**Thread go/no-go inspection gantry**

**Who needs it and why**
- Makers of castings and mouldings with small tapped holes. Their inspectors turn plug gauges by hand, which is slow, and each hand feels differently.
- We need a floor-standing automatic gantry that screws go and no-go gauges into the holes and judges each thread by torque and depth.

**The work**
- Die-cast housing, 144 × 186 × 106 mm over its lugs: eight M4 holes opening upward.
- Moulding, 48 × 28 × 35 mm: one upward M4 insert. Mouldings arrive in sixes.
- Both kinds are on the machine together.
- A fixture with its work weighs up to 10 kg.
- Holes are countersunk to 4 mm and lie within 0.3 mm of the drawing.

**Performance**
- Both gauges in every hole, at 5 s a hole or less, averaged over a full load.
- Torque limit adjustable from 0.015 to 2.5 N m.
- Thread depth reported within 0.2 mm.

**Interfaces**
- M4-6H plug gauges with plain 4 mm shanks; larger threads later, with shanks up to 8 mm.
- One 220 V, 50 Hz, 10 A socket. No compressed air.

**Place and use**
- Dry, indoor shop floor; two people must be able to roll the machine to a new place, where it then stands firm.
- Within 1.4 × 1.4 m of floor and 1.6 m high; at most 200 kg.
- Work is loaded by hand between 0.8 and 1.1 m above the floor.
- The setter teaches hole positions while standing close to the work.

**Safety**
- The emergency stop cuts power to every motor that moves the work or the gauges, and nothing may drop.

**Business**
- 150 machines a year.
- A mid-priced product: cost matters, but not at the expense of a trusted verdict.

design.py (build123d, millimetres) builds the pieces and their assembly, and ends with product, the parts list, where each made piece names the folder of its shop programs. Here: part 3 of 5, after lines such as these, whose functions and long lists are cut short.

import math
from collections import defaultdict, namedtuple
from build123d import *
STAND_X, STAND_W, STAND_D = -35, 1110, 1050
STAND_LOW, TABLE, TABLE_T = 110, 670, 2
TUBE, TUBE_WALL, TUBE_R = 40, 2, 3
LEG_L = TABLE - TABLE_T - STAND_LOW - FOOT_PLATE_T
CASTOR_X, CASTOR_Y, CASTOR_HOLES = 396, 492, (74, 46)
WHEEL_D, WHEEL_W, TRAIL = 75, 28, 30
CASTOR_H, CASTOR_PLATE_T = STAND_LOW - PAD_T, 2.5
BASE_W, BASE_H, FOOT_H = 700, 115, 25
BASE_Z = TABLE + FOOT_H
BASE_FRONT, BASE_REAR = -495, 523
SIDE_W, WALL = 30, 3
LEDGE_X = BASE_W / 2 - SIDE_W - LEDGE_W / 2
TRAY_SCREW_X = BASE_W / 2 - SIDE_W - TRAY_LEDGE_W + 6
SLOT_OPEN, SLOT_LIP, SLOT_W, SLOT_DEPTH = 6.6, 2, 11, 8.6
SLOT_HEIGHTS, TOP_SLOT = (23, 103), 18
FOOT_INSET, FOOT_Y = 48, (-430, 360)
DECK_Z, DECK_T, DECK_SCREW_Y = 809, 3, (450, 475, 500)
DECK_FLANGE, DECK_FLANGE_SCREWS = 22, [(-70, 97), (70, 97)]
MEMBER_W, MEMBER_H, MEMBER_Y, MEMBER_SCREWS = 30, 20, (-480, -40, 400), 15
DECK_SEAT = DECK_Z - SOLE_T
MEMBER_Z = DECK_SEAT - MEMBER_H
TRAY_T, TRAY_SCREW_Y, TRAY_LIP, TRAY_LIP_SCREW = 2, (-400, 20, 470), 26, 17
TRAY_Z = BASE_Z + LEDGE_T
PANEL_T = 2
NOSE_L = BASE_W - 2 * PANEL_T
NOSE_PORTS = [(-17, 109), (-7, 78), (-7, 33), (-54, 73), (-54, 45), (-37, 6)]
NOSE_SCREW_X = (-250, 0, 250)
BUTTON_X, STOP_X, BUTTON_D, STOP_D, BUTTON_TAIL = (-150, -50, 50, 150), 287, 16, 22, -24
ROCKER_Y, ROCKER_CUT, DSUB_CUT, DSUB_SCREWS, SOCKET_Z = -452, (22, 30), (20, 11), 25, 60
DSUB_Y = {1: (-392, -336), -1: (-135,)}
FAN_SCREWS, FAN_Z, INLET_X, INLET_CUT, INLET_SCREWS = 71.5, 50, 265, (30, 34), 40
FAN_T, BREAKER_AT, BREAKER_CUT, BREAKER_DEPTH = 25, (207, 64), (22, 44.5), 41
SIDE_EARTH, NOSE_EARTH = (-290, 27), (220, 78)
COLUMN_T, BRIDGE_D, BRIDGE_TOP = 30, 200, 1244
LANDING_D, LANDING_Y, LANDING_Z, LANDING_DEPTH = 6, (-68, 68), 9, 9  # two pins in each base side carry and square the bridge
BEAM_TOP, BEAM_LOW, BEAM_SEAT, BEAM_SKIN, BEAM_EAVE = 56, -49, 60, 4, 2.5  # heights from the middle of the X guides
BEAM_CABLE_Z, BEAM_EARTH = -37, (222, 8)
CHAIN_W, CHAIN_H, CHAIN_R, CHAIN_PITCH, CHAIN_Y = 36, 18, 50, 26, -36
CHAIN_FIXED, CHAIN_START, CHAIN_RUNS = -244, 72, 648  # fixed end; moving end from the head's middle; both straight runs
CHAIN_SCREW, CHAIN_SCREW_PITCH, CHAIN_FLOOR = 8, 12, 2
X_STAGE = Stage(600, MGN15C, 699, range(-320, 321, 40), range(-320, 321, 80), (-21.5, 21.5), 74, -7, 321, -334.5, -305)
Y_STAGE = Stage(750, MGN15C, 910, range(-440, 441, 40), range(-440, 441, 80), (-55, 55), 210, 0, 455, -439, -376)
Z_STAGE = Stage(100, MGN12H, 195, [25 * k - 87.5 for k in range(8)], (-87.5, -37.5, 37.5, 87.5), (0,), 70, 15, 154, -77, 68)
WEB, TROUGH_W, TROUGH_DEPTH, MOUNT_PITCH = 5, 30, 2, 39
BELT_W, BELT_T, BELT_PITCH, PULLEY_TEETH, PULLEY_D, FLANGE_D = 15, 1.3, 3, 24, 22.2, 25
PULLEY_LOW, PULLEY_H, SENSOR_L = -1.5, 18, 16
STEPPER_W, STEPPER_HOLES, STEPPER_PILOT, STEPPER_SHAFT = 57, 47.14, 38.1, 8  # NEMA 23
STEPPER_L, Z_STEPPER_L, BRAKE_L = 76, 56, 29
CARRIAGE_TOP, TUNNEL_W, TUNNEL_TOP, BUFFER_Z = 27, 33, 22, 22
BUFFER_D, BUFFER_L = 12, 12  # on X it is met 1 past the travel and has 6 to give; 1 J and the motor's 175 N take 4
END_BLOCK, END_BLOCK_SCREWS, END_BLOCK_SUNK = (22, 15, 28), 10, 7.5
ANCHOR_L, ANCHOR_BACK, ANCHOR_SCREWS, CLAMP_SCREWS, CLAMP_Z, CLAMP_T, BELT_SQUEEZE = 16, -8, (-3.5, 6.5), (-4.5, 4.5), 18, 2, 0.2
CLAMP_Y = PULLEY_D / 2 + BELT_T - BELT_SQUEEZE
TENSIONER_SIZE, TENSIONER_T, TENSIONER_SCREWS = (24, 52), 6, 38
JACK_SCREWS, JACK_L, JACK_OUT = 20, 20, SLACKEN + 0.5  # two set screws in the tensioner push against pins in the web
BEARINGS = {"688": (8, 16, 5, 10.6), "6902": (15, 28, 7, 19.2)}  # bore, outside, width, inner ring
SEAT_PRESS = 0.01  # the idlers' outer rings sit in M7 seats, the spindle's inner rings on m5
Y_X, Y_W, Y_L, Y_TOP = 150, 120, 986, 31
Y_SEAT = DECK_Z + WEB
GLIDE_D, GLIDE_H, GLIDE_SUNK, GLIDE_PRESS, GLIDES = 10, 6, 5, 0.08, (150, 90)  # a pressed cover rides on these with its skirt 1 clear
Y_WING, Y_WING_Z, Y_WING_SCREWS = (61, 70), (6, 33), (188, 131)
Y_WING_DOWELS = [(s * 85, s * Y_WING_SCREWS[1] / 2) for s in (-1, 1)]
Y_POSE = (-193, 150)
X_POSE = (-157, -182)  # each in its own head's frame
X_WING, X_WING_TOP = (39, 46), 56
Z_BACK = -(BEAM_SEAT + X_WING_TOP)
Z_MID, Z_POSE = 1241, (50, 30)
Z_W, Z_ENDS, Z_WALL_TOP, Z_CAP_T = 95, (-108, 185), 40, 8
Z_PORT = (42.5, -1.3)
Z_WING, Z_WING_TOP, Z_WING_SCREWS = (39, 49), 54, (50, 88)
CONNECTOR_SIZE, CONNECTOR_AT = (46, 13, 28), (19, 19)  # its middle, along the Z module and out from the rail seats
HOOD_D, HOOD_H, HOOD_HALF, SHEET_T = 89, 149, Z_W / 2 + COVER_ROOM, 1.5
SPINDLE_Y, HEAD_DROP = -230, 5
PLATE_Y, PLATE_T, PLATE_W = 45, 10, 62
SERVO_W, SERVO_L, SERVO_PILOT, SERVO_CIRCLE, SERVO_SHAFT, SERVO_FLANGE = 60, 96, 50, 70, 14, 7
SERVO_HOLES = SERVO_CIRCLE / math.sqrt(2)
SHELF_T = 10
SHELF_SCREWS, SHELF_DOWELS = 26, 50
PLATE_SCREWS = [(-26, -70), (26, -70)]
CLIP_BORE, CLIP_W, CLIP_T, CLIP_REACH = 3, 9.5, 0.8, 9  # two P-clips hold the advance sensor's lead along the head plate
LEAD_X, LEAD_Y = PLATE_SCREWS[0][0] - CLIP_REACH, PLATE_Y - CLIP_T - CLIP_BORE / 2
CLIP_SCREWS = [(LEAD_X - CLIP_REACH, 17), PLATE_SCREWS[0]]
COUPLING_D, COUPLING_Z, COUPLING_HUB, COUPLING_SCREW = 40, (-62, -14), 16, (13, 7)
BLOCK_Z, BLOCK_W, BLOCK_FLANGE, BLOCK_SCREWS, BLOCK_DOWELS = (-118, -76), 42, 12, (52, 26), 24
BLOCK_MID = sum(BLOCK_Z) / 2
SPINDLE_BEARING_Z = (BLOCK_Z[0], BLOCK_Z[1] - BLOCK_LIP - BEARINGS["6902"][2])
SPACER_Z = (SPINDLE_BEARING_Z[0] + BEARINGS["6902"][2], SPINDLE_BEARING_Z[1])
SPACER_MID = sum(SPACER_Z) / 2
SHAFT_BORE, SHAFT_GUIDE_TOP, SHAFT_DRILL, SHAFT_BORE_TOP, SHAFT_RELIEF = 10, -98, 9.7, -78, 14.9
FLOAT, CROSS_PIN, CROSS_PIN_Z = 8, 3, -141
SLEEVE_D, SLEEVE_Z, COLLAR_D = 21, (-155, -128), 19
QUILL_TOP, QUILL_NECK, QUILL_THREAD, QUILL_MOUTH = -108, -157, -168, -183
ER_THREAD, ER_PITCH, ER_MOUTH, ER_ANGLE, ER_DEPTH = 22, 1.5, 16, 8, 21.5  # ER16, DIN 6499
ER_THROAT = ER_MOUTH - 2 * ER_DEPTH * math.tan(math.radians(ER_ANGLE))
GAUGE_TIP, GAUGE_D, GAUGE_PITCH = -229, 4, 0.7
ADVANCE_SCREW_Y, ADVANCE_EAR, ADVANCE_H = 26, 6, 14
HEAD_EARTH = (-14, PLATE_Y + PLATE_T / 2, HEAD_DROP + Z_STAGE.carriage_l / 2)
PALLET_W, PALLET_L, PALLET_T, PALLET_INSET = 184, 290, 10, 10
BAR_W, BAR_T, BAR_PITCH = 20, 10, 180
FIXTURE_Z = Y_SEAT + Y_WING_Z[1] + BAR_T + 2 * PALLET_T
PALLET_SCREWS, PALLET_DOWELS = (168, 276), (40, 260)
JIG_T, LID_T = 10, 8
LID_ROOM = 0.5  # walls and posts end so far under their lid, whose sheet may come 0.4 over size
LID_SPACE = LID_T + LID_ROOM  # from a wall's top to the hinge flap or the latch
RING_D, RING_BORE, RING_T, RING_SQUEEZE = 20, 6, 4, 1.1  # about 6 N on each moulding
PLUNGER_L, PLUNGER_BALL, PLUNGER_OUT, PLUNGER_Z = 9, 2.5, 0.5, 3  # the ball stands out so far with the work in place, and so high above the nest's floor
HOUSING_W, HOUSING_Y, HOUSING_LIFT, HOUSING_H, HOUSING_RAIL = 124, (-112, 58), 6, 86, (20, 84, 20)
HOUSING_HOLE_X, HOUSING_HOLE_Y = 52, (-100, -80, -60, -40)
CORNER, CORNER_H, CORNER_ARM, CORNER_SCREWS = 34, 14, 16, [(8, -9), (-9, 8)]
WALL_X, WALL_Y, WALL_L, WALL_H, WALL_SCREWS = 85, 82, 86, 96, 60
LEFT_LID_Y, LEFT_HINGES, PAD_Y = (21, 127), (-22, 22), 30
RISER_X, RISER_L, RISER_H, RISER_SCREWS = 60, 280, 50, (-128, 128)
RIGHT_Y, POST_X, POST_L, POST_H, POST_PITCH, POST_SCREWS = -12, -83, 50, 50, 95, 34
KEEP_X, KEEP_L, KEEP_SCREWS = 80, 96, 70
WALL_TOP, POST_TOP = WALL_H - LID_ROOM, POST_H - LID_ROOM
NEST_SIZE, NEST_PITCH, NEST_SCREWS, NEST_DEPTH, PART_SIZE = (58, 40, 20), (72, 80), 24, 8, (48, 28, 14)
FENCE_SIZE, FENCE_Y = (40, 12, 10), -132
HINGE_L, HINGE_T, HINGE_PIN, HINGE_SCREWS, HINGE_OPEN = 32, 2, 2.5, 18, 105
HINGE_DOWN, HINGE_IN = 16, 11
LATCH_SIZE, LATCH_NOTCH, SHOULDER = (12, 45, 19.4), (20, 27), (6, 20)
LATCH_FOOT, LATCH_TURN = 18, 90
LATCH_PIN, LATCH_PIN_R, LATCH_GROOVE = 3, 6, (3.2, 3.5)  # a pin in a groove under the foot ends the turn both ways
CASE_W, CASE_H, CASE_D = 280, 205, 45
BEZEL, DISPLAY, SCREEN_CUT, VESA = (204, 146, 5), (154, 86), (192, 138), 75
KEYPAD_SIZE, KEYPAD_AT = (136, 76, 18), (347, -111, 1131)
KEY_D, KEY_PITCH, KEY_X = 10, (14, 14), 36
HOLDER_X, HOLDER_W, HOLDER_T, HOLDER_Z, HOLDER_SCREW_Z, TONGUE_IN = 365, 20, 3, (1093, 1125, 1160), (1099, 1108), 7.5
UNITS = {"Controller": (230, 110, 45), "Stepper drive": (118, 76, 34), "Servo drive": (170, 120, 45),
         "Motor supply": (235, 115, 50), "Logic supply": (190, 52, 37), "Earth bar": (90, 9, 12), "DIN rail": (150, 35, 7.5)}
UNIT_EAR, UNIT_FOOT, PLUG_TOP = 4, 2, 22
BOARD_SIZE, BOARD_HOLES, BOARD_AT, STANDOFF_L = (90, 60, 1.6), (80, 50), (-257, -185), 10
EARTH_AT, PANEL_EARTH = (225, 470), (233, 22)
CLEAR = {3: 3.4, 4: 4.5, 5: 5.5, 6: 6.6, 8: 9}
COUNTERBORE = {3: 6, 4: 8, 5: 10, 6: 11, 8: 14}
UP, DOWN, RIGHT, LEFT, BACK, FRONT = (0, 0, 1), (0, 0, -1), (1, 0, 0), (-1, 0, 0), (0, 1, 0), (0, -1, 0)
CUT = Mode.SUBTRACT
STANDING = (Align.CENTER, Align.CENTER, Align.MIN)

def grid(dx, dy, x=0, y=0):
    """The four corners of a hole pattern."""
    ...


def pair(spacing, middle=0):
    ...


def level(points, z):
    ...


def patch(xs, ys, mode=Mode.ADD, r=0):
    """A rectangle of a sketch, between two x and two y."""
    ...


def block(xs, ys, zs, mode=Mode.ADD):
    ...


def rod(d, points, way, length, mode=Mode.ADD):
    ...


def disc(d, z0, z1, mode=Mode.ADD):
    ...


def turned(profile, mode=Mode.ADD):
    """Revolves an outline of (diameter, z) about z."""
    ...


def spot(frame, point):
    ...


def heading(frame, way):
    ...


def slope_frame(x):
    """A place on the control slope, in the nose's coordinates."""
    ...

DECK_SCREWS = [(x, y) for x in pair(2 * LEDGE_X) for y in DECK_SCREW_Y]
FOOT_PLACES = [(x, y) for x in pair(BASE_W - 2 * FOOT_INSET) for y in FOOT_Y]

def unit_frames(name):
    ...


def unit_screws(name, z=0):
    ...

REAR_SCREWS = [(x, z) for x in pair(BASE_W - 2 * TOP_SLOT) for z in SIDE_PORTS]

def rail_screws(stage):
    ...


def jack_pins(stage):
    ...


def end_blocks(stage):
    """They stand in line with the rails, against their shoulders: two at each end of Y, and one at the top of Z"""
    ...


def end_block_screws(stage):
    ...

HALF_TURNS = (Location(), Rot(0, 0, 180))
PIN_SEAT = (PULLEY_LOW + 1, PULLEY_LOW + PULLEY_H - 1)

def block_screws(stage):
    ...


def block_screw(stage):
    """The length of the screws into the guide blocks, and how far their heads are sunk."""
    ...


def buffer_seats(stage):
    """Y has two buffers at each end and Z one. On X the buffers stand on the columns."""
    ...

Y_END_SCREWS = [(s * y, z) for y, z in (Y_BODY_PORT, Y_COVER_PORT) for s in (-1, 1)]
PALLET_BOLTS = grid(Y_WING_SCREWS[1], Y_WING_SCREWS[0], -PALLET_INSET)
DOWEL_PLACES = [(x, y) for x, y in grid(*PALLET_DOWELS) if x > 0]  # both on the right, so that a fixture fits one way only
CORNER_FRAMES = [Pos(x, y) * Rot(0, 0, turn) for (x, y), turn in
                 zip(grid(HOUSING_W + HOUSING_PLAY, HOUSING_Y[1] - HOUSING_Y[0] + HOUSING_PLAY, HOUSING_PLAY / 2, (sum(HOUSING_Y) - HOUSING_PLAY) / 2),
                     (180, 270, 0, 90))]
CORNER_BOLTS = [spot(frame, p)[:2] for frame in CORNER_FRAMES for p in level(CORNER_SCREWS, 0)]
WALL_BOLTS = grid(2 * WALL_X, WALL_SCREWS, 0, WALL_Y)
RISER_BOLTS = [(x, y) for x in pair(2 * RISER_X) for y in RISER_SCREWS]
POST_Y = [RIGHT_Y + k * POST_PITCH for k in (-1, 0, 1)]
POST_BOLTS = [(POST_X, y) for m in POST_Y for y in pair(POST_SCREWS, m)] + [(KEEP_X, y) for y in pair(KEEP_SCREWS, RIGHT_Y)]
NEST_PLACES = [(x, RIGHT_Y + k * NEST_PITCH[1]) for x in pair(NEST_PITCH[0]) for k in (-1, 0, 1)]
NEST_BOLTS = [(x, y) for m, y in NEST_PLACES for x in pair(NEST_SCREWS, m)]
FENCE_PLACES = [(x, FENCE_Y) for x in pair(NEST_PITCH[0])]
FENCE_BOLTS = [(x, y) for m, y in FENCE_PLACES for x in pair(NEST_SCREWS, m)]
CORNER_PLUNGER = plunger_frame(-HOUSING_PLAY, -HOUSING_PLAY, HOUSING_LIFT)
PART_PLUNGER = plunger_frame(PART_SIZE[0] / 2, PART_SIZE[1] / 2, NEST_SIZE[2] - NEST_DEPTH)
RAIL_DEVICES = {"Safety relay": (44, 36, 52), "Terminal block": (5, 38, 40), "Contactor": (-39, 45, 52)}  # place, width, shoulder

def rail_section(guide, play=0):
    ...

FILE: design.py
def guide_rail(stage):
    with BuildPart() as rail:
        extrude(rail_section(stage.guide), stage.rail_l / 2, both=True)
        holes = [(x, 0, stage.guide.rail_h) for x in stage.rail_holes]
        rod(3.5, holes, DOWN, stage.guide.rail_h, CUT)
        rod(6, holes, DOWN, 4.5, CUT)
    return rail.part


def guide_block(guide):
    with BuildPart() as runner:
        block(pair(guide.block_l - 13), pair(guide.block_w), (guide.gap, guide.height))
        block(pair(guide.block_l), pair(guide.block_w - 1), (guide.gap, guide.height - 0.5))  # end caps and wipers
        extrude(rail_section(guide, 0.03), guide.block_l, both=True, mode=CUT)
        rod(3, level(grid(*guide.holes), guide.height), DOWN, guide.thread_depth, CUT)
    return runner.part


def make_x_rail():
    return guide_rail(X_STAGE)


def make_y_rail():
    return guide_rail(Y_STAGE)


def make_z_rail():
    return guide_rail(Z_STAGE)


def make_x_block():
    return guide_block(X_STAGE.guide)


def make_y_block():
    return guide_block(Y_STAGE.guide)


def make_z_block():
    return guide_block(Z_STAGE.guide)


def belt(stage):
    """The corded back of an endless belt; its teeth are left off"""
    with BuildPart() as loop:
        with BuildSketch(), Locations(((stage.motor + stage.idler) / 2, 0)):
            SlotCenterToCenter(stage.motor - stage.idler, PULLEY_D + 2 * BELT_T)
            SlotCenterToCenter(stage.motor - stage.idler, PULLEY_D, mode=CUT)
        extrude(amount=BELT_W)
    return loop.part


def make_x_belt():
    return belt(X_STAGE)


def make_y_belt():
    return belt(Y_STAGE)


def make_z_belt():
    return belt(Z_STAGE)


def stepper(length, brake=0):
    with BuildPart() as motor:
        for z0, z1, corner in ((0, 10, 3), (10, length - 12, 7), (length - 12, length, 3)):
            with BuildSketch(Plane.XY.offset(-z1)) as outline:
                Rectangle(STEPPER_W, STEPPER_W)
                chamfer(outline.vertices(), corner)
            extrude(amount=z1 - z0)
        turned([(0, 0), (STEPPER_PILOT, 0), (STEPPER_PILOT, 1.2), (STEPPER_PILOT - 0.8, 1.6), (0, 1.6)])
        block((-STEPPER_W / 2 - 9, 0), pair(16), (-length, 11 - length))  # keyed socket
        if brake:
            disc(52, -length - brake, -length)
            block((-STEPPER_W / 2 - 9, 0), pair(10), (-length - brake, 10 - length - brake))
        disc(STEPPER_SHAFT + 0.1, -40, 2, CUT)
        rod(4, level(grid(STEPPER_HOLES, STEPPER_HOLES), 0), DOWN, 8, CUT)
    return motor.part


def make_stepper():
    return stepper(STEPPER_L)


def make_brake_stepper():
    return stepper(Z_STEPPER_L, BRAKE_L)


def make_stepper_shaft():
    with BuildPart() as shaft:
        disc(STEPPER_SHAFT, -39.95, 21)
        block(pair(STEPPER_SHAFT), (STEPPER_SHAFT / 2 - 0.5, STEPPER_SHAFT), (5, 21), CUT)
    return shaft.part


def make_brake_stepper_shaft():
    return make_stepper_shaft()


def toothed_wheel():
    with BuildPart() as wheel:
        with BuildSketch():
            Circle(PULLEY_D / 2)
            with PolarLocations(PULLEY_D / 2 - 0.25, PULLEY_TEETH):
                Circle(0.95, mode=CUT)
        extrude(amount=PULLEY_H)
        disc(FLANGE_D, 0, 1)
        disc(FLANGE_D, PULLEY_H - 1, PULLEY_H)
    return wheel.part


def make_idler():
    seat, depth = BEARINGS["688"][1] - SEAT_PRESS, BEARINGS["688"][2] + 1
    with BuildPart() as idler:
        add(toothed_wheel())
        turned([(0, 0), (seat + 0.8, 0), (seat, 0.4), (seat, depth), (seat - 2, depth), (seat - 2, PULLEY_H - depth),
                (seat, PULLEY_H - depth), (seat, PULLEY_H - 0.4), (seat + 0.8, PULLEY_H), (0, PULLEY_H)], CUT)
    return idler.part


def make_pulley():
    with BuildPart() as pulley:
        add(toothed_wheel())
        disc(STEPPER_SHAFT, 0, PULLEY_H, CUT)
        rod(4, [(0, 0, PULLEY_H / 2)], BACK, PULLEY_D, CUT)
    return pulley.part


def make_home_sensor():
    with BuildPart() as sensor:
        disc(8, -SENSOR_L, 0)
    return sensor.part


def make_keypad_sensor():
    return make_home_sensor()


def make_buffer():
    with BuildPart() as buffer:
        turned([(0, -8), (4, -8), (4, 0), (BUFFER_D, 0), (BUFFER_D, BUFFER_L), (0, BUFFER_L)])
    return buffer.part


def cable_chain(head_x):
    """The chain as it lies with its head at head_x: the lower run on z = 0, the bend toward +x."""
    start, mid = head_x + CHAIN_START, CHAIN_R + CHAIN_H / 2
    bend = (CHAIN_RUNS + start + CHAIN_FIXED) / 2

    def band(half):
        def arc(r):
            return [(bend + r * math.sin(k * math.pi / 6), mid - r * math.cos(k * math.pi / 6)) for k in range(7)]

        outer, inner = CHAIN_R + half, CHAIN_R - half
        with BuildSketch(Plane.XZ) as side:
            Polygon((CHAIN_FIXED, mid - outer), *arc(outer), (start, mid + outer), (start, mid + inner), *arc(inner)[::-1],
                    (CHAIN_FIXED, mid - inner), align=None)
        return side.sketch

    links = [Pos(bend, 0, mid) * Rot(0, -30 * k, 0) * Pos(0, 0, -CHAIN_R) for k in range(7)]
    for end, z in ((CHAIN_FIXED, mid - CHAIN_R), (start, mid + CHAIN_R)):
        links += [Pos(bend - k * CHAIN_PITCH, 0, z) for k in range(1, int((bend - end - 20) / CHAIN_PITCH) + 1)]
    with BuildPart() as chain:
        extrude(band(CHAIN_H / 2), CHAIN_W / 2, both=True)
        extrude(band(CHAIN_H / 2 - CHAIN_FLOOR), CHAIN_W / 2 - 3, both=True, mode=CUT)
        with Locations(*links):
            Box(12, CHAIN_W - 6, CHAIN_H + 4, mode=CUT)  # gaps between the cross bars
            with Locations(*[(0, y, 0) for y in pair(CHAIN_W)]):
                Box(1.2, 2, CHAIN_H + 4, mode=CUT)  # seams between the links
        for end, z in ((CHAIN_FIXED, 0), (start, 2 * CHAIN_R)):  # open end links
            block((end, end + 2 * CHAIN_SCREW), pair(CHAIN_W - 6), (z + CHAIN_FLOOR, z + CHAIN_H), CUT)
            rod(CLEAR[3], [(end + CHAIN_SCREW, y, z) for y in pair(CHAIN_SCREW_PITCH)], UP, CHAIN_FLOOR, CUT)
    return chain.part


def make_front_cable_chain():
    return cable_chain(X_POSE[0])


def make_rear_cable_chain():
    return cable_chain(X_POSE[1])


# ---------------------------------------------------------------- bought units: head
SERVO_PLUGS = ((-38, 10, 44), (-38, -10, 78))  # undersides of the power and encoder plugs


def make_servo():
    with BuildPart() as servo:
        with BuildSketch():
            RectangleRounded(SERVO_W, SERVO_W, 3)
        extrude(amount=SERVO_L)
        with BuildSketch(Plane.XY.offset(SERVO_FLANGE)):
            with GridLocations(SERVO_W, SERVO_W, 2, 2):
                RectangleRounded(21, 21, 5)
        extrude(amount=SERVO_L, mode=CUT)
        with BuildSketch(Plane.XY.offset(66)):  # seam of the encoder cap
            Rectangle(SERVO_W + 2, SERVO_W + 2)
            Rectangle(SERVO_W - 1, SERVO_W - 1, mode=CUT)
        extrude(amount=1, mode=CUT)
        disc(SERVO_PILOT, -3, 0)
        for x, y, z in SERVO_PLUGS:
            block((x - 6, 0), pair(14, y), (z, z + 15))
        disc(SERVO_SHAFT + 0.1, -3, 50, CUT)
        rod(CLEAR[5], level(grid(SERVO_HOLES, SERVO_HOLES), 0), UP, SERVO_FLANGE, CUT)
    return servo.part


def make_servo_shaft():
    with BuildPart() as shaft:
        disc(SERVO_SHAFT, -30, 49.95)
        chamfer(shaft.edges().sort_by(Axis.Z)[0], 0.5)
    return shaft.part


COUPLING_SCREWS = [(COUPLING_SCREW[0], -6, z) for z in (COUPLING_Z[0] + COUPLING_SCREW[1], COUPLING_Z[1] - COUPLING_SCREW[1])]


def make_coupling():
    low, high = COUPLING_Z
    with BuildPart() as coupling:
        disc(COUPLING_D, low, high)
        chamfer(coupling.edges().filter_by(GeomType.CIRCLE), 0.8)
        for z in (low + COUPLING_HUB, high - COUPLING_HUB - 3):  # the two disc packs
            turned([(34, z), (COUPLING_D, z), (COUPLING_D, z + 3), (34, z + 3)], CUT)
        disc(SERVO_SHAFT, low, high, CUT)
        disc(SERVO_SHAFT + 4, low + COUPLING_HUB, high - COUPLING_HUB, CUT)
        for zs in ((low, low + COUPLING_HUB), (high - COUPLING_HUB, high)):
            block((0, COUPLING_D), pair(1.5), zs, CUT)
        rod(4, COUPLING_SCREWS, BACK, 24, CUT)
        rod(CLEAR[4], COUPLING_SCREWS, BACK, 6, CUT)
        rod(COUNTERBORE[4], COUPLING_SCREWS, FRONT, 16, CUT)
    return coupling.part


def make_collet():
    grip = GAUGE_D - 0.04
    with BuildPart() as collet:
        turned([(grip, ER_DEPTH - 0.5), (ER_THROAT + 0.14, ER_DEPTH - 0.5), (ER_MOUTH, 0), (ER_MOUTH, -2), (11, -6), (grip, -6)])
        for z, turn in ((-6, 0), (-1, 45)):  # slit from both ends
            with Locations((0, 0, z)), PolarLocations(6, 4, turn):
                Box(10, 0.5, 22, align=STANDING, mode=CUT)
    return collet.part


def make_collet_nut():
    with BuildPart() as cap:
        turned([(11, -6), (24, -6), (28, -3), (28, 11.5), (ER_THREAD, 11.5), (ER_THREAD, -2), (ER_MOUTH, -2)])
        with Locations((0, 0, -6)), PolarLocations(15, 6):
            Box(5, 16, 9, align=STANDING, mode=CUT)
    return cap.part


def plug_gauge(thread_l):
    """The tip is at the origin; the M4 thread is drawn as a plain pin, 0.1 under size"""
    with BuildPart() as gauge:
        turned([(0, 0), (3, 0), (3.9, 0.5), (3.9, thread_l), (2.8, thread_l + 0.5), (2.8, 28), (GAUGE_D, 30), (GAUGE_D, 62), (0, 62)])
    return gauge.part


def make_go_gauge():
    return plug_gauge(11)


def make_no_go_gauge():
    return plug_gauge(5)


def make_advance_sensor():  # its face follows the sleeve's top edge over the whole float
    face = SLEEVE_D / 2 + 1
    with BuildPart() as sensor:
        block(pair(14), (face, face + 10), (-ADVANCE_H, 0))
        block(pair(14), (face, ADVANCE_SCREW_Y + 7), (-ADVANCE_EAR, 0))
        rod(CLEAR[3], [(0, ADVANCE_SCREW_Y, 0)], DOWN, ADVANCE_EAR, CUT)
    return sensor.part


def make_head_connector():
    """Plug and socket as mated, in the Z module's frame."""
    (length, depth, width), (x, z), side = CONNECTOR_SIZE, CONNECTOR_AT, Z_W / 2
    with BuildPart() as connector:
        for ends, inset in ((pair(length, x), 1), ((x - 14, x - 0.4), 0), ((x + 0.4, x + 14), 0)):
            with BuildSketch(Plane.YZ.offset(ends[0])):
                patch((side + inset, side + depth - inset), pair(width - 2 * inset, z), r=3)
            extrude(amount=ends[1] - ends[0])
        block(pair(22, x), (side, side + SHEET_T), (-WEB, z))
        rod(CLEAR[3], [(at, side, Z_PORT[1]) for at in pair(14, x)], BACK, SHEET_T, CUT)
    return connector.part


# ---------------------------------------------------------------- bought units: fixtures, screen, keypad
def make_spring_plunger():
    """The work lies at the origin. The ball is drawn as one with the body, pushed in 0.2 clear of the work, which it doesn't clamp."""
    end = PLUNGER_OUT + PLUNGER_L
    with BuildPart() as plunger:
        disc(4, PLUNGER_OUT, end)
        with Locations((0, 0, PLUNGER_BALL / 2 + 0.2)):
            Sphere(PLUNGER_BALL / 2)
        block(pair(0.8), pair(5), (end - 1, end), CUT)
    return plunger.part


def make_hinge_leaf():
    """The hinge's origin is the corner between the wall's outer face and the lid's top."""
    with BuildPart() as leaf:
        block((0, HINGE_T), pair(HINGE_L), (-HINGE_DOWN - 5, 1))
        rod(6, [(HINGE_PIN, -HINGE_L / 2, HINGE_PIN)], BACK, HINGE_L)
        block((-1, 6), pair(12.2), (-1, 6), CUT)
        rod(3, [(HINGE_PIN, -HINGE_L / 2, HINGE_PIN)], BACK, HINGE_L)
        rod(CLEAR[3], [(0, y, -HINGE_DOWN) for y in pair(HINGE_SCREWS)], RIGHT, HINGE_T, CUT)
    return leaf.part


def make_hinge_flap():
    with BuildPart() as flap:
        block((-HINGE_IN - 5, -1.5), pair(HINGE_L), (0, HINGE_T))
        block((-2, 1), pair(12), (0, HINGE_T))
        rod(6, [(HINGE_PIN, -6, HINGE_PIN)], BACK, 12)
        with Locations(Pos(HINGE_PIN, 0, HINGE_PIN) * Rot(0, 90 - HINGE_OPEN, 0)):  # the heel stops the open lid
            block((0, 7), pair(12), (HINGE_T - HINGE_PIN, 1.5))
        rod(3.1, [(HINGE_PIN, -6, HINGE_PIN)], BACK, 12, CUT)
        rod(CLEAR[3], [(-HINGE_IN, y, 0) for y in pair(HINGE_SCREWS)], UP, HINGE_T, CUT)
    return flap.part


def make_cast_housing():
    rail_w, rail_l, rail_h = HOUSING_RAIL
    front, top = HOUSING_Y[0], HOUSING_H + rail_h
    with BuildPart() as housing:
        with BuildSketch():
            patch(pair(HOUSING_W), HOUSING_Y, r=5)
        extrude(amount=top)
        block(pair(HOUSING_W - 2 * rail_w), HOUSING_Y, (HOUSING_H, top), CUT)
        block(pair(HOUSING_W), (front + rail_l, HOUSING_Y[1]), (HOUSING_H, top), CUT)
        block(pair(HOUSING_W - 8), (front + 5, HOUSING_Y[1] - 4), (0, HOUSING_H - 4), CUT)
        with BuildSketch(Plane.XZ.offset(-front)):
            patch(pair(54), (24, top), r=4)
        extrude(amount=-1.5, mode=CUT)
        rod(32, [(x, y, HOUSING_H) for x, y in grid(38, 56, 0, front + 54)], DOWN, 4, CUT)
        for s in (-1, 1):  # mounting ears
            block((s * 32, s * 43), (front - 16, front + 1), (0, 7))
            block((s * (HOUSING_W / 2 - 1), s * (HOUSING_W / 2 + 10)), (-18, 4), (0, 8))
        rod(GAUGE_D, [(x, y, top) for x in pair(2 * HOUSING_HOLE_X) for y in HOUSING_HOLE_Y], DOWN, 14, CUT)
    return housing.part


PART_TOP = POST_H - RING_T + RING_SQUEEZE
PART_H = PART_TOP - NEST_SIZE[2] + NEST_DEPTH


def make_insert_moulding():
    with BuildPart() as part:
        with BuildSketch():
            RectangleRounded(*PART_SIZE[:2], 5)
        extrude(amount=PART_SIZE[2])
        block(pair(PART_SIZE[0] - 10), pair(3), (0, PART_SIZE[2] + 6))
        disc(11, 0, PART_H)
        disc(GAUGE_D, PART_H - 12, PART_H, CUT)
    return part.part


def make_touchscreen():
    with BuildPart() as screen:
        with BuildSketch():
            RectangleRounded(*BEZEL[:2], 3)
        extrude(amount=BEZEL[2])
        chamfer(screen.edges().group_by(Axis.Z)[-1], 1)
        block(pair(DISPLAY[0]), pair(DISPLAY[1], 4), (BEZEL[2] - 2, BEZEL[2]), CUT)
        for y in pair(DISPLAY[1] + 10, 4):
            block(pair(BEZEL[0]), pair(0.8, y), (BEZEL[2] - 0.4, BEZEL[2]), CUT)
        rod(3, [(DISPLAY[0] / 2 + 8, DISPLAY[1] / 2 - 2, BEZEL[2])], DOWN, 0.5, CUT)  # power lamp
        block(pair(SCREEN_CUT[0] - 1), pair(SCREEN_CUT[1] - 1), (-32, 0))
        bosses = level(grid(VESA, VESA), SHEET_T - CASE_D)
        rod(12, bosses, UP, 14)
        rod(4, bosses, UP, 9, CUT)
    return screen.part


def make_display():
    with BuildPart() as glass:
        block(pair(DISPLAY[0]), pair(DISPLAY[1], 4), (BEZEL[2] - 2, BEZEL[2] - 1))
    return glass.part


KEYS = [(s * KEY_X + i * KEY_PITCH[0], (j - 1.5) * KEY_PITCH[1] - 2) for s in (-1, 1) for i in (-1, 0, 1) for j in range(4)]
LAMPS = [(x, 24) for x in (-8, 0, 8)]


def make_keypad():
    """The back is at z = 0."""
    width, height, depth = KEYPAD_SIZE
    with BuildPart() as keypad:
        with BuildSketch():
            RectangleRounded(width, height, 10)
        extrude(amount=depth)
        fillet(keypad.edges().group_by(Axis.Z)[-1], 4)
        add(make_keypad_keys(), mode=CUT)
        add(make_keypad_lamps(), mode=CUT)
        rod(9, [(0, height / 2, depth / 2)], BACK, 16)
        # the pocket in its back hangs on the holder's tongue
        pocket = pair(HOLDER_W + 0.8, HOLDER_X - KEYPAD_AT[0])
        block(pocket, (-height, HOLDER_Z[2] - KEYPAD_AT[2]), pair(HOLDER_T + 0.8, TONGUE_IN), CUT)
        block(pocket, (-height, HOLDER_Z[1] + 5 - KEYPAD_AT[2]), (0, TONGUE_IN), CUT)
    return keypad.part


def make_keypad_keys():
    face = KEYPAD_SIZE[2]
    with BuildPart() as keys:
        block(pair(114), (-30, 20), (face - 4, face - 3))
        rod(KEY_D, level(KEYS, face - 4), UP, 5.5)
    return keys.part


def make_keypad_lamps():
    face = KEYPAD_SIZE[2]
    with BuildPart() as lamps:
        block(pair(22), pair(5, LAMPS[0][1]), (face - 4, face - 3))
        rod(4, level(LAMPS, face - 4), UP, 4.6)
    return lamps.part


# ---------------------------------------------------------------- where the pieces go, and in what order
places, bodies = defaultdict(list), defaultdict(list, frame=[])
joins, joints, couples, drives, stops, springs, tools, cables = ([] for _ in range(8))

HERE = Location()


class Bench:
    """A list of assembly steps, with the frame and the body that they are given in."""

    def __init__(self, frame=HERE, body="frame", steps=None):
        self.frame, self.body, self.steps = frame, body, [] if steps is None else steps

    def at(self, frame=HERE, body=None):
        return Bench(self.frame * frame, body or self.body, self.steps)

    def aside(self, frame=HERE, body=None):
        return Bench(self.frame * frame, body or self.body)

    def copy(self, piece, place=HERE, body=None):
        places[piece].append(self.frame * place)
        bodies[body or self.body].append(name := f"{piece}-{len(places[piece])}")
        return name

    def step(self, names, way=UP, travel=60):
        """way: where the pieces come from, or a list of moves from their place outward."""
        route = {"path": [heading(self.frame, move) for move in way]} if isinstance(way, list) else {"from": heading(self.frame, way), "travel": travel}
        self.steps.append({"put": names, **route} if self.steps else {"put": names})
        return names

    def put(self, piece, place=HERE, way=UP, travel=60):
        return self.step([self.copy(piece, place)], way, travel)[0]

    def several(self, piece, where, way=UP, travel=60):
        return self.step([self.copy(piece, place) for place in where], way, travel)

    def screw(self, piece, points, way=UP, travel=40):
        """Fasteners, by the faces that they bear with. Screws in metal get medium threadlocker, unless they have a toothed washer."""
        return self.several(piece, [Plane(p, z_dir=way).location for p in points], way, travel)

    def clinch(self, d, sheet, points, way=UP):
        for name in self.screw(f"Clinch nut M{d}", points, way, 20):
            join("press", name, sheet)  # the sheet flows into the shank's undercut, which isn't drawn

    def dowel(self, size, host, points, way, sunk):
        """Dowels pressed so deep into the face that the points lie on."""
        for name in self.screw(f"Dowel {size}", [Vector(p) - Vector(way) * sunk for p in points], way, 30):
            join("press", name, host)

    def earth(self, fastener):
        """A ring terminal between toothed washers, which bite through the coat."""
        for piece, z in (("Toothed washer", 0), ("Earth lug", 0.5), ("Toothed washer", 1.5), (fastener, 2)):
            self.put(piece, Pos(0, 0, z), UP, 30)

    def fit(self, name, group, way=UP, travel=60):
        self.steps.append({"group": name, "steps": group.steps})
        self.step([f"@{name}"], way, travel)

    def joint(self, name, kind, moves, point=(0, 0, 0), axis=UP, **words):
        joints.append({"name": name, "type": kind, "on": self.body, "moves": moves, "at": spot(self.frame, point),
                       "axis": heading(self.frame, axis), **words})


def join(how, piece, *others):
    joins.extend([piece, other, how] for other in others)


def latest(piece):
    return f"{piece}-{len(places[piece])}"


def build_stand(shop):
    stand = shop.at(Pos(STAND_X, 0, 0))
    corners, under = grid(STAND_W - TUBE, STAND_D - TUBE), TABLE - TABLE_T
    legs = stand.several("Stand leg", [Pos(x, y, under - LEG_L / 2) for x, y in corners])
    plates = stand.several("Foot plate", [Pos(x, y, STAND_LOW) for x, y in corners], DOWN)
    rails = []
    for z, way in ((STAND_LOW + TUBE / 2, DOWN), (under - TUBE / 2, UP)):
        front, rear = stand.several("Stand long rail", [Pos(0, y, z) * Plane.YZ.location for y in pair(STAND_D - TUBE)], way)
        left, right = stand.several("Stand short rail", [Pos(x, 0, z) * Plane.XZ.location for x in pair(STAND_W - TUBE)], way)
        rails.append([front, right, rear, left])
        for k, rail in enumerate(rails[-1]):
            join("weld", rail, legs[k], legs[(k + 1) % 4])  # MIG, ground flush outside
    bearers = shop.several("Stand bearer", [Pos(x, 0, z) * Plane.XZ.location for x in pair(BASE_W - 2 * FOOT_INSET)])
    for bearer in bearers:  # they carry the machine's feet
        join("weld", bearer, front, rear)
    castors = grid(2 * CASTOR_X, 2 * CASTOR_Y)
    pads = stand.several("Castor pad", [Pos(x, y, CASTOR_H) for x, y in castors], DOWN)
    top = stand.put("Stand top", Pos(0, 0, under))
    join("weld", top, *rails[1], *bearers)  # stitch welds
    for k in range(4):
        join("weld", plates[k], legs[k])
        join("weld", pads[k], rails[0][k // 2 * 2])
    for k, ((x, y), turn) in enumerate(zip(castors, (-10, -14, 10, 180)), 1):
        castor, swivel = stand.at(Pos(x, y)), Rot(0, 0, turn)
        fork = castor.at(swivel, f"castor fork {k}")
        castor.step([castor.copy("Castor plate"), fork.copy("Braked castor fork" if x < 0 else "Castor fork"),
                     fork.copy("Castor wheel", body=f"castor wheel {k}")], DOWN)
        castor.joint(f"castor {k} swivel", "hinge", fork.body, (0, 0, CASTOR_H))
        fork.joint(f"castor {k} roll", "hinge", f"castor wheel {k}", (0, -TRAIL, WHEEL_D / 2), RIGHT)
        castor.screw("Cap screw M6x10", level(grid(*CASTOR_HOLES), CASTOR_H - CASTOR_PLATE_T), DOWN, 12)
    for k, (x, y) in enumerate(corners, 1):
        foot = stand.aside(Pos(x, y))
        foot.step([foot.copy("Levelling foot"), foot.copy("Levelling stem")])
        for z in (31, STAND_LOW - 10.8):  # one takes the spanner, the other locks the height
            foot.put("Foot nut", Pos(0, 0, z), UP, 120)
        stand.fit(f"foot {k}", foot, DOWN)


def side_frame(hand, y):
    """A place on a side of the base, at the height of the sockets."""
    return Plane((hand * BASE_W / 2, y, BASE_Z + SOCKET_Z), x_dir=(0, hand, 0), z_dir=(hand, 0, 0)).location


NOSE_FRAME = Pos(0, BASE_FRONT, BASE_Z)
REAR_FRAME = Pos(0, BASE_REAR + PANEL_T, BASE_Z) * Plane.XZ.location
TRAY_FRAME = Pos(0, 0, TRAY_Z)
TRAY_EARTH_SEAT, PANEL_EARTH_SEAT = Pos(*EARTH_AT, TRAY_T), Pos(*PANEL_EARTH, PANEL_T)
BEAM_EARTH_SEAT, HEAD_EARTH_SEAT = Pos(*BEAM_EARTH, BRIDGE_TOP - BEAM_SKIN) * Rot(180, 0, 0), Pos(HEAD_EARTH) * Rot(0, 0, 90)
SIDE_EARTH_SEATS = {hand: Plane((hand * (BASE_W / 2 - SIDE_W), SIDE_EARTH[0], BASE_Z + SIDE_EARTH[1]), x_dir=(0, -hand, 0), z_dir=(-hand, 0, 0)).location
                    for hand in (1, -1)}
NOSE_EARTH_SEAT = Plane((NOSE_EARTH[0], 0, NOSE_EARTH[1]), x_dir=UP, z_dir=BACK).location


def build_electrics(tray):
    posts = level(grid(*BOARD_HOLES, *BOARD_AT), STANDOFF_L + BOARD_SIZE[2])
    for name in UNITS:
        rail = tray.several(name, unit_frames(name), UP, 120)[-1]
        tray.screw("Cap screw M4x6", unit_screws(name, 1 if name == "DIN rail" else UNIT_FOOT))
    for name, (x, _, _) in RAIL_DEVICES.items():
        join("snap", tray.put(name, unit_frames("DIN rail")[0] * Pos(x, 0), UP, 120), rail)
    tray.put("Brake board", Pos(*BOARD_AT, STANDOFF_L), UP, 120)
    tray.screw("Button screw M3x6", posts)
    tray.at(TRAY_EARTH_SEAT).earth("Earth nut")


def build_base(shop):
    base = shop.aside()
    base.step([base.copy("Right base side", Pos(BASE_W / 2, 0, BASE_Z)), base.copy("Left base side", Pos(-BASE_W / 2, 0, BASE_Z))])
    tray = base.aside(TRAY_FRAME)
    sheet = tray.put("Tray")
    for post in [*tray.several("Standoff", [Pos(p) for p in grid(*BOARD_HOLES, *BOARD_AT)], DOWN), tray.put("Earth stud", Pos(EARTH_AT), DOWN)]:
        join("press", post, sheet)  # self-clinching
    tray.clinch(4, sheet, [p for name in UNITS for p in unit_screws(name, -TRAY_T)], DOWN)
    base.fit("tray", tray, FRONT, 1050)
    base.screw("Button screw M4x8", [(x, y, TRAY_Z + TRAY_T) for x in pair(2 * TRAY_SCREW_X) for y in TRAY_SCREW_Y])
    base.several("Machine foot", [Pos(p) for p in level(FOOT_PLACES, BASE_Z)], DOWN)
    for seat in SIDE_EARTH_SEATS.values():
        base.at(seat).earth("Button screw M4x8")
    base.put("Cross member", Pos(0, MEMBER_Y[0], MEMBER_Z))
    base.several("Bed bar", [Pos(0, y, MEMBER_Z) for y in MEMBER_Y[1:]])
    base.screw("Cap screw M5x20", [p for y in MEMBER_Y for p in level(grid(2 * LEDGE_X, MEMBER_SCREWS, 0, y), MEMBER_Z + MEMBER_H - 6)])
    nose = base.aside(NOSE_FRAME)
    nose.put("Base nose")
    for x, cap in zip(BUTTON_X, ("Green cap", "Red cap") * 2):
        seat = nose.at(slope_frame(x))
        seat.step([seat.copy("Button"), seat.copy(cap)])
        seat.put("Button nut", Pos(0, 0, -WALL - 3), [(0, 0, BUTTON_TAIL + 2), (-BASE_W, 0, 0)])
    seat = nose.at(slope_frame(STOP_X))
    switch = seat.step([seat.copy("Stop switch"), seat.copy("Stop mushroom", body="stop button")])
    seat.joint("emergency stop", "slide", "stop button", axis=DOWN, range=[0, 4], holds_by=switch)
    seat.put("Stop nut", Pos(0, 0, -WALL - 3), [(0, 0, BUTTON_TAIL + 2), (100, 0, 0)])
    for end in (-1, 1):
        nose.put("Nose cap", Plane.YZ.offset(end * (NOSE_L + PANEL_T) / 2 - PANEL_T / 2).location, (end, 0, 0))
        nose.screw("Button screw M3x8", [(end * BASE_W / 2, y, z) for y, z in NOSE_PORTS], (end, 0, 0))
    nose.at(NOSE_EARTH_SEAT).earth("Button screw M4x8")
    base.fit("nose", nose, FRONT)
    base.screw("Cap screw M5x35", [(x, BASE_FRONT + MEMBER_W, MEMBER_Z + MEMBER_H / 2) for x in NOSE_SCREW_X], BACK, 50)
    base.screw("Button screw M4x8", [(x, BASE_FRONT + TRAY_T, TRAY_Z + TRAY_LIP_SCREW) for x in NOSE_SCREW_X], BACK)
    shop.fit("base frame", base)
    shop.screw("Cap screw M8x12", level(FOOT_PLACES, TABLE - TABLE_T - TUBE_WALL), DOWN, 60)  # from inside the bearers into the feet
    build_electrics(shop.at(TRAY_FRAME))
    join("snap", shop.at(side_frame(1, ROCKER_Y)).put("Rocker switch"), "Right base side-1")
    for hand, ys in DSUB_Y.items():
        for y in ys:
            side = shop.at(side_frame(hand, y))
            side.put("Dsub socket")
            side.screw("Jack post", [(x, 0, 1) for x in pair(DSUB_SCREWS)])
    shop.several("Nut bar", [turn * Pos(BASE_W / 2 - SLOT_LIP, 0, BASE_Z + z) for turn in HALF_TURNS for z in SLOT_HEIGHTS], BACK, 650)
    for piece, turn in zip(("Right base side", "Left base side"), HALF_TURNS):
        side = shop.at(turn * Pos(BASE_W / 2, 0, BASE_Z))
        side.screw("Set screw M4x6", [(6 - SLOT_DEPTH, 0, z) for z in SLOT_HEIGHTS], RIGHT)
        side.dowel("6x16", latest(piece), [(0, y, LANDING_Z) for y in LANDING_Y], RIGHT, LANDING_DEPTH)
    rear = shop.aside(REAR_FRAME)
    panel = rear.put("Rear panel")
    join("press", rear.put("Earth stud", Pos(PANEL_EARTH), DOWN), panel)  # self-clinching
    rear.clinch(3, panel, [(x, FAN_Z, PANEL_T) for x in pair(INLET_SCREWS, INLET_X)])
    rear.clinch(4, panel, level(DECK_FLANGE_SCREWS, PANEL_T))
    rear.at(PANEL_EARTH_SEAT).earth("Earth nut")
    rear.put("Fan", Pos(0, FAN_Z, PANEL_T))
    rear.screw("Button screw M4x35", level(grid(FAN_SCREWS, FAN_SCREWS, 0, FAN_Z), 0), DOWN)
    rear.screw("Fan nut", level(grid(FAN_SCREWS, FAN_SCREWS, 0, FAN_Z), PANEL_T + FAN_T))
    join("snap", rear.put("Breaker", Pos(BREAKER_AT) * Rot(0, 180, 0), DOWN), panel)
    rear.put("Mains inlet", Pos(INLET_X, FAN_Z) * Rot(0, 180, 0), DOWN)
    rear.screw("Button screw M3x8", [(x, FAN_Z, -3) for x in pair(INLET_SCREWS, INLET_X)], DOWN)
    shop.fit("rear panel", rear, BACK)
    shop.at(REAR_FRAME).screw("Button screw M4x10", level(REAR_SCREWS, 0), DOWN)
    shop.several("Deck block", [Pos(x, 0, MEMBER_Z) for x in pair(2 * LEDGE_X)])
    shop.several("Y sole", [Pos(x, 0, DECK_SEAT) for x in pair(2 * Y_X)])


def close_base(shop):
    """The deck covers go in last and come out first, with all axes in place; toothed washers earth them."""
    length, rear = BASE_REAR - BASE_FRONT + 20, shop.at(REAR_FRAME)
    shop.several("Side deck", [Pos(0, 0, DECK_SEAT), Pos(0, 0, DECK_SEAT + DECK_T) * Rot(0, 180, 0)], BACK, length)
    shop.screw("Deck washer", level(DECK_SCREWS, DECK_SEAT + DECK_T))
    shop.screw("Cap screw M5x30", level(DECK_SCREWS, DECK_SEAT + DECK_T + 0.6))
    shop.put("Middle deck", Pos(0, 0, DECK_SEAT), BACK, length)
    rear.screw("Toothed washer", level(DECK_FLANGE_SCREWS, -DECK_T), DOWN)
    rear.screw("Button screw M4x8", level(DECK_FLANGE_SCREWS, -DECK_T - 0.5), DOWN)


def build_axis(bench, web, name, stage, pose, **words):
    """Fits one belt axis to its web, and gives the bench of its carriage."""
    kind, guide = name[0], stage.guide
    stepper_name, torque = ("Brake stepper", 1.2) if kind == "Z" else ("Stepper", 2.0)
    slide = bench.at(Pos(pose, 0), f"{name} carriage")

    def from_behind(down, out):
        """On X, what sits behind the web comes in through the beam's open ends."""
        return [(0, 0, -down), (out, 0, 0)] if kind == "X" else DOWN

    motor = bench.aside(Pos(stage.motor, 0), f"{name} rotor")
    case, shaft = motor.step([motor.copy(stepper_name, Pos(0, 0, -WEB), bench.body), motor.copy(f"{stepper_name} shaft", Pos(0, 0, -WEB))])
    pulley = motor.put("Pulley", Pos(0, 0, PULLEY_LOW))
    motor.screw("Set screw M4x6", [(0, STEPPER_SHAFT / 2 - 0.5 + 6, PULLEY_LOW + PULLEY_H / 2)], BACK)
    bench.fit(f"{name} motor", motor, from_behind(22, 70))
    bench.screw("Button screw M4x10", level(grid(STEPPER_HOLES, STEPPER_HOLES, stage.motor), 0))

    end = bench.at(Pos(stage.idler, 0))
    sensor = bench.aside(Pos(stage.sensor, 0))
    sensor.put("Home sensor")
    sensor.screw("Sensor nut", [(0, 0, -WEB)], DOWN)
    bench.fit(f"{name} sensor", sensor, from_behind(8, -90))
    bench.dowel("4x10", web, level(jack_pins(stage), -TROUGH_DEPTH), UP, 10)
    tensioner = end.aside()
    plate = tensioner.put("Tensioner", Pos(0, 0, -WEB))
    pin = tensioner.put("Idler pin")
    join("press", pin, plate)
    tensioner.screw(f"Set screw M3x{JACK_L}", [(TENSIONER_SIZE[0] / 2 + JACK_OUT - JACK_L, y, -WEB - TENSIONER_T / 2) for y in pair(JACK_SCREWS)], LEFT)
    bench.fit(f"{name} tensioner", tensioner, from_behind(22, -70))
    idler = end.aside(body=f"{name} idler")
    wheel, width = idler.put("Idler", Pos(0, 0, PULLEY_LOW)), BEARINGS["688"][2]
    for z, way in ((PIN_SEAT[0], DOWN), (PIN_SEAT[1] - width, UP)):
        if way == UP:
            idler.at(body=bench.body).put("Idler spacer", Pos(0, 0, PIN_SEAT[0] + width))
        outer, inner = idler.step([idler.copy("Idler bearing outer", Pos(0, 0, z)), idler.copy("Idler bearing inner", Pos(0, 0, z), bench.body)], way)
        join("press", outer, wheel)
    bench.fit(f"{name} idler", idler)
    end.screw("Button screw M5x8", [(0, 0, PIN_SEAT[1])])

    bench.several(f"{kind} rail", [Pos(0, y) for y in pair(2 * guide.offset)])
    bench.screw(f"Cap screw M3x{guide.rail_h}", level(rail_screws(stage), guide.rail_h - 4.5))

    loop = bench.aside()
    strap = loop.put(f"{kind} belt")
    grip = loop.at(Pos(pose + stage.anchor, 0), slide.body)
    grip.put("Belt anchor")
    clamp = grip.put("Belt clamp", Plane.XZ.offset(-CLAMP_Y - CLAMP_T).location, BACK)
    grip.screw("Button screw M3x8", [(x, CLAMP_Y + CLAMP_T, CLAMP_Z) for x in CLAMP_SCREWS], BACK)
    bench.fit(f"{name} belt", loop)
    end.screw("Button screw M4x10", [(0, y, 0) for y in pair(TENSIONER_SCREWS)])

    # The master rail's blocks are screwed to the carriage on the bench; the others go onto their rail first, and are screwed as they stand.
    (length, sunk), run_in = block_screw(stage), pose + stage.rail_l / 2 + stage.carriage_l
    master, other = ([(x, y, CARRIAGE_TOP - sunk) for x, y in block_screws(stage) if y * s > 0] for s in (1, -1))
    slide.several(f"{kind} block", [Pos(x, -guide.offset) for x in stage.blocks], LEFT, run_in)
    carriage = slide.aside()
    body = carriage.put(f"{kind} carriage")
    carriage.several(f"{kind} block", [Pos(x, guide.offset) for x in stage.blocks], DOWN)
    carriage.screw(f"Cap screw M3x{length}", master)
    for point, way in buffer_seats(stage):
        carriage.screw("Buffer", [point], (way, 0, 0))
    if kind == "X":
        carriage.dowel("4x10", body, [(0, y, X_WING_TOP) for y in pair(sum(X_WING))], UP, 7)
    elif kind == "Y":
        carriage.dowel("4x24", body, level(Y_WING_DOWELS, Y_WING_Z[1]), UP, 8)
        for glide in carriage.screw("Cover glide", level(grid(*GLIDES), CARRIAGE_TOP - GLIDE_SUNK)):
            join("press", glide, body)
    else:
        carriage.dowel("4x10", body, [(0, y, Z_WING_TOP) for y in pair(Z_WING_SCREWS[1])], UP, 6)
    bench.fit(f"{name} carriage", carriage, LEFT, run_in)
    slide.screw(f"Cap screw M3x{length}", other)
    slide.screw("Sunk screw M4x12", [(stage.anchor, y, CARRIAGE_TOP) for y in ANCHOR_SCREWS])
    if kind != "X":
        bench.several("End block", [Pos(p) for p in end_blocks(stage)])
        bench.screw("Cap screw M4x25", level(end_block_screws(stage), END_BLOCK[2] - END_BLOCK_SUNK))

    sense = round(sum(heading(bench.frame, RIGHT)))  # every axis counts along +x, +y or +z
    lead = PULLEY_TEETH * BELT_PITCH
    pull = round(2000 * math.pi * torque / lead)
    bench.joint(name, "slide", slide.body, (pose, 0, guide.rail_h), (sense, 0, 0), range=list(pair(stage.travel, -sense * pose)), **words)
    bench.joint(f"{name} motor", "hinge", motor.body, (stage.motor, 0, 0))
    end.joint(f"{name} idler", "hinge", idler.body)
    couples.append({"follows": f"{name} motor", "drive": name, "ratio": -sense * 360 / lead, "between": [clamp, pulley], "belt": strap})
    couples.append({"follows": f"{name} idler", "drive": f"{name} motor", "between": [wheel, pulley], "belt": strap})
    # A stepper has only a holding torque: that stands as its peak, and 60% of it as rated
    drives.append({"joint": name, "by": [case, shaft], "rated": round(0.6 * pull), "peak": pull, "speed": 500, "brake": kind == "Z"})
    return slide


def build_lid(fixture, name, piece, height, hinge_x, hinge_ys, latch_at, clear):
    """A hinged lid and its turn latch, on walls of that height."""
    side = math.copysign(1, hinge_x)
    lid = fixture.aside(body=f"{name} lid")
    presser, spots, keep = ("Presser", [(0, PAD_Y)], "Latch wall") if piece == "Housing lid" else ("Presser ring", NEST_PLACES, "Latch post")
    join("glue", lid.put(piece, Pos(0, 0, height + LID_ROOM)), *lid.several(presser, [Pos(p) for p in level(spots, height + LID_ROOM)], DOWN))
    frames = [Pos(hinge_x, y, height + LID_SPACE) * Rot(0, 0, 90 - 90 * side) for y in hinge_ys]
    for frame in frames:
        hinge = lid.at(frame)
        leaves = hinge.step([hinge.copy("Hinge leaf", body=fixture.body), hinge.copy("Hinge flap")])
        hinge.screw("Button screw M3x10", [(-HINGE_IN, y, HINGE_T) for y in pair(HINGE_SCREWS)])
    fixture.fit(f"{name} lid", lid)
    for frame in frames:
        fixture.at(frame).screw("Button screw M3x10", [(HINGE_T, y, -HINGE_DOWN) for y in pair(HINGE_SCREWS)], RIGHT)
    fixture.at(frames[0]).joint(f"{name} lid", "hinge", lid.body, (HINGE_PIN, 0, HINGE_PIN), BACK, range=[0, HINGE_OPEN],
                                after={f"{name} latch": 90, **clear})
    stops.append({"joint": f"{name} lid", "at": HINGE_OPEN, "between": leaves})
    post = fixture.at(Pos(*latch_at, height))
    post.dowel("3x10", latest(keep), [(0, LATCH_PIN_R, 0)], UP, 7)
    latch = post.at(body=f"{name} latch").put("Turn latch")
    washer = post.put("Wave washer", Pos(0, 0, LATCH_SIZE[2]))
    post.put("Shoulder screw")
    post.joint(f"{name} latch", "hinge", f"{name} latch", range=[0, LATCH_TURN], holds_by=[washer, latch])
    stops.extend({"joint": f"{name} latch", "at": at, "between": [latch, latest("Dowel 3x10")]} for at in (0, LATCH_TURN))


def bolt_uprights(bench, uprights, bolts):
    for piece, where in uprights.items():
        bench.several(piece, where)
    bench.screw("Cap screw M5x12", level(bolts, 5.5 - PALLET_T), DOWN)


def build_housing_fixture(fixture, clear):
    fixture.put("Housing plate")
    bolt_uprights(fixture, {"Hinge wall": [Pos(WALL_X, WALL_Y)], "Latch wall": [Pos(-WALL_X, WALL_Y)]}, WALL_BOLTS)
    sprung = fixture.aside(CORNER_FRAMES[1])
    nests = [*fixture.several("Corner nest", CORNER_FRAMES[:1] + CORNER_FRAMES[2:]), sprung.put("Corner nest")]
    sprung.at(CORNER_PLUNGER).put("Spring plunger")
    fixture.fit("sprung corner nest", sprung)
    fixture.screw("Cap screw M4x16", level(CORNER_BOLTS, CORNER_H - 6))
    join("rests", fixture.put("Cast housing", Pos(0, 0, HOUSING_LIFT), UP, 110), *nests)
    build_lid(fixture, "left", "Housing lid", WALL_TOP, WALL_X + JIG_T / 2, [WALL_Y + y for y in LEFT_HINGES], (-WALL_X, WALL_Y), clear)


def build_nest_fixture(fixture, clear):
    fixture.put("Riser plate")
    bolt_uprights(fixture, {"Riser": [Pos(x, 0) for x in pair(2 * RISER_X)]}, RISER_BOLTS)
    top = fixture.at(Pos(0, 0, RISER_H + PALLET_T))
    upper, floor = top.aside(), NEST_SIZE[2] - NEST_DEPTH
    upper.put("Nest plate")
    bolt_uprights(upper, {"Hinge post": [Pos(POST_X, y) * Rot(0, 0, 180) for y in POST_Y], "Latch post": [Pos(KEEP_X, RIGHT_Y)]}, POST_BOLTS)
    top.fit("nest plate", upper)
    top.screw("Cap screw M5x12", level(RISER_BOLTS, -5.5))
    nests = []
    for k, place in enumerate(NEST_PLACES, 1):
        nest = top.aside(Pos(place))
        nests.append(nest.put("Part nest"))
        nest.at(PART_PLUNGER).put("Spring plunger")
        top.fit(f"part nest {k}", nest)
    top.screw("Cap screw M4x16", level(NEST_BOLTS, floor - 4.5))
    top.several("Nest fence", [Pos(p) for p in FENCE_PLACES])
    top.screw("Cap screw M4x12", level(FENCE_BOLTS, FENCE_SIZE[2] - 4.5))
    for part, nest in zip(top.several("Insert moulding", [Pos(*p, floor) for p in NEST_PLACES]), nests):
        join("rests", part, nest)
    build_lid(top, "right", "Nest lid", POST_TOP, POST_X - JIG_T / 2, POST_Y, (KEEP_X, RIGHT_Y), clear)


FIXTURE_X = pair(2 * (Y_X - PALLET_INSET))


def build_y_module(shop, k):
    name, pose = f"Y{k + 1}", Y_POSE[k]
    frame = Pos(pair(2 * Y_X)[k], 0, Y_SEAT) * Rot(0, 0, 90)
    module = shop.aside(frame)
    slide = shop.at(body=build_axis(module, module.put("Y body"), name, Y_STAGE, pose).body)
    deck = shop.at(frame)
    deck.fit(f"{name} module", module, UP, 100)
    deck.screw("Button screw M4x16", [(x, y, 0) for x in MEMBER_Y for y in pair(MOUNT_PITCH)])
    deck.put("Y cover")
    for end in (-1, 1):
        deck.put("Y end plate", Plane.YZ.offset(end * (Y_L + PANEL_T) / 2 - PANEL_T / 2).location)
        deck.screw("Button screw M3x8", [(end * (Y_L / 2 + PANEL_T), y, z) for y, z in Y_END_SCREWS], (end, 0, 0))
    middle = Pos(FIXTURE_X[k], pose, FIXTURE_Z)
    pallet = slide.at(middle * Pos(0, 0, -PALLET_T) * HALF_TURNS[k])
    pallet.several("Pallet bar", [Pos(-PALLET_INSET, 0) * turn * Pos(0, BAR_PITCH / 2, -PALLET_T - BAR_T) for turn in HALF_TURNS])
    plate = pallet.put("Pallet")
    pallet.screw("Cap screw M4x25", level(PALLET_BOLTS, -5))
    slide.at(middle).dowel("4x16", plate, level(DOWEL_PLACES, -PALLET_T), UP, PALLET_T)
    fixture = slide.aside(middle)
    (build_housing_fixture, build_nest_fixture)[k](fixture, {name: -Y_STAGE.travel / 2 - pose})
    slide.fit(f"{name} fixture", fixture)
    slide.at(middle).screw("Cap screw M5x12", level(grid(*PALLET_SCREWS), -5.5))
    tools.append({"on": plate, "at": spot(middle, (0, 0, 0)), "payload_kg": 10})


def build_spindle(head, k):
    name, plate = f"spindle {k + 1}", head.put("Head plate")
    head.at(HEAD_EARTH_SEAT).earth("Button screw M4x8")
    head.several("Cable clip", [Plane((x, PLATE_Y, z), x_dir=(LEAD_X - x, 0, 0), z_dir=FRONT).location for x, z in CLIP_SCREWS], FRONT)
    head.screw("Cap screw M3x8", [(x, PLATE_Y - 2 * CLIP_T, z) for x, z in CLIP_SCREWS] + [(x, PLATE_Y, z) for x, z in PLATE_SCREWS[1:]], FRONT)
    for spacing, z in ((SHELF_DOWELS, -SHELF_T / 2), (BLOCK_DOWELS, BLOCK_MID)):
        head.dowel("4x16", plate, [(x, PLATE_Y, z) for x in pair(spacing)], FRONT, 9)
    head.put("Motor shelf", way=FRONT)
    head.screw("Cap screw M5x16", [(x, PLATE_Y + PLATE_T - 5.5, -SHELF_T / 2) for x in pair(SHELF_SCREWS)], BACK)

    # The bare shaft stands on its nose while each bearing is pressed on by its inner ring; the set then slides into the block.
    core = head.aside(body=name)
    shaft, still = core.put("Spindle shaft"), core.at(body=head.body)
    for z in SPINDLE_BEARING_Z:
        if z == SPACER_Z[1]:
            core.put("Inner spacer", travel=80)
            still.put("Bearing spacer", Pos(0, 0, SPACER_MID), travel=80)
        _, inner = core.step([still.copy("Spindle bearing outer", Pos(0, 0, z)), core.copy("Spindle bearing inner", Pos(0, 0, z))], travel=80)
        join("press", inner, shaft)

    cartridge = head.aside()
    cartridge.put("Bearing block")
    cartridge.fit(f"{name} core", core, DOWN, 100)
    cartridge.screw("Set screw M4x6", [(0, 1 - BEARINGS["6902"][1] / 2 - 6, SPACER_MID)], FRONT)
    rotor, floating = cartridge.at(body=name), cartridge.at(body=f"quill {k + 1}")
    spring = rotor.put("Float spring", Pos(0, 0, QUILL_TOP), DOWN, 80)
    sleeve = floating.put("Float sleeve", way=DOWN)
    floating.put("Quill", way=DOWN)
    pin, = floating.screw("Cross pin", [(-10, 0, CROSS_PIN_Z)], RIGHT)
    join("press", pin, sleeve)
    rotor.put("Shaft collar")
    coupling = rotor.put("Coupling")
    rotor.screw("Cap screw M4x16", COUPLING_SCREWS[:1], FRONT)
    cartridge.put("Advance sensor", Pos(0, 0, BLOCK_Z[0]), LEFT)
    cartridge.screw("Button screw M3x12", [(0, ADVANCE_SCREW_Y, BLOCK_Z[0] - ADVANCE_EAR)], DOWN)
    head.fit(f"{name} cartridge", cartridge, FRONT, 90)
    head.screw("Cap screw M4x20", [(x, PLATE_Y - BLOCK_FLANGE, z) for x, z in grid(*BLOCK_SCREWS, 0, BLOCK_MID)], FRONT)

    rotor = head.at(body=name)
    servo = head.step([head.copy("Servo"), rotor.copy("Servo shaft")])
    head.screw("Cap screw M5x16", level(grid(SERVO_HOLES, SERVO_HOLES), SERVO_FLANGE), UP, 110)
    rotor.screw("Cap screw M4x16", COUPLING_SCREWS[1:], FRONT)
    join("clamp", coupling, shaft, servo[1])
    nose = head.at(Pos(0, 0, QUILL_MOUTH), floating.body)
    collet = nose.put("Collet", way=DOWN)
    gauge = nose.put(("Go gauge", "No go gauge")[k], Pos(0, 0, GAUGE_TIP - QUILL_MOUTH), DOWN)
    nose.put("Collet nut", way=DOWN, travel=70)
    join("clamp", collet, gauge)  # the nut draws the slit collet into its taper; no screw crosses the slits

    head.joint(name, "hinge", name, (0, 0, BLOCK_MID), DOWN)
    rotor.joint(f"float {k + 1}", "slide", floating.body, (0, 0, CROSS_PIN_Z), range=[0, FLOAT])
    stops.extend({"joint": f"float {k + 1}", "at": at, "between": [pin, shaft]} for at in (0, FLOAT))
    springs.append({"copy": spring, "from": [floating.body, spot(head.frame, (0, 0, QUILL_TOP))], "to": [name, spot(head.frame, (0, 0, SHAFT_BORE_TOP))]})
    drives.append({"joint": name, "by": servo, "rated": 1.27, "peak": 3.8, "speed": 12000})
    tools.append({"on": gauge, "at": spot(head.frame, (0, 0, GAUGE_TIP)), "payload_kg": 1})


def z_frame(k):
    return HALF_TURNS[k] * Plane((X_POSE[k], Z_BACK - WEB, Z_MID), x_dir=UP, z_dir=FRONT).location


def head_frame(k):
    return HALF_TURNS[k] * Pos(X_POSE[k], SPINDLE_Y, Z_MID + Z_POSE[k] - HEAD_DROP)


CHAINS = ("Front cable chain", "Rear cable chain")
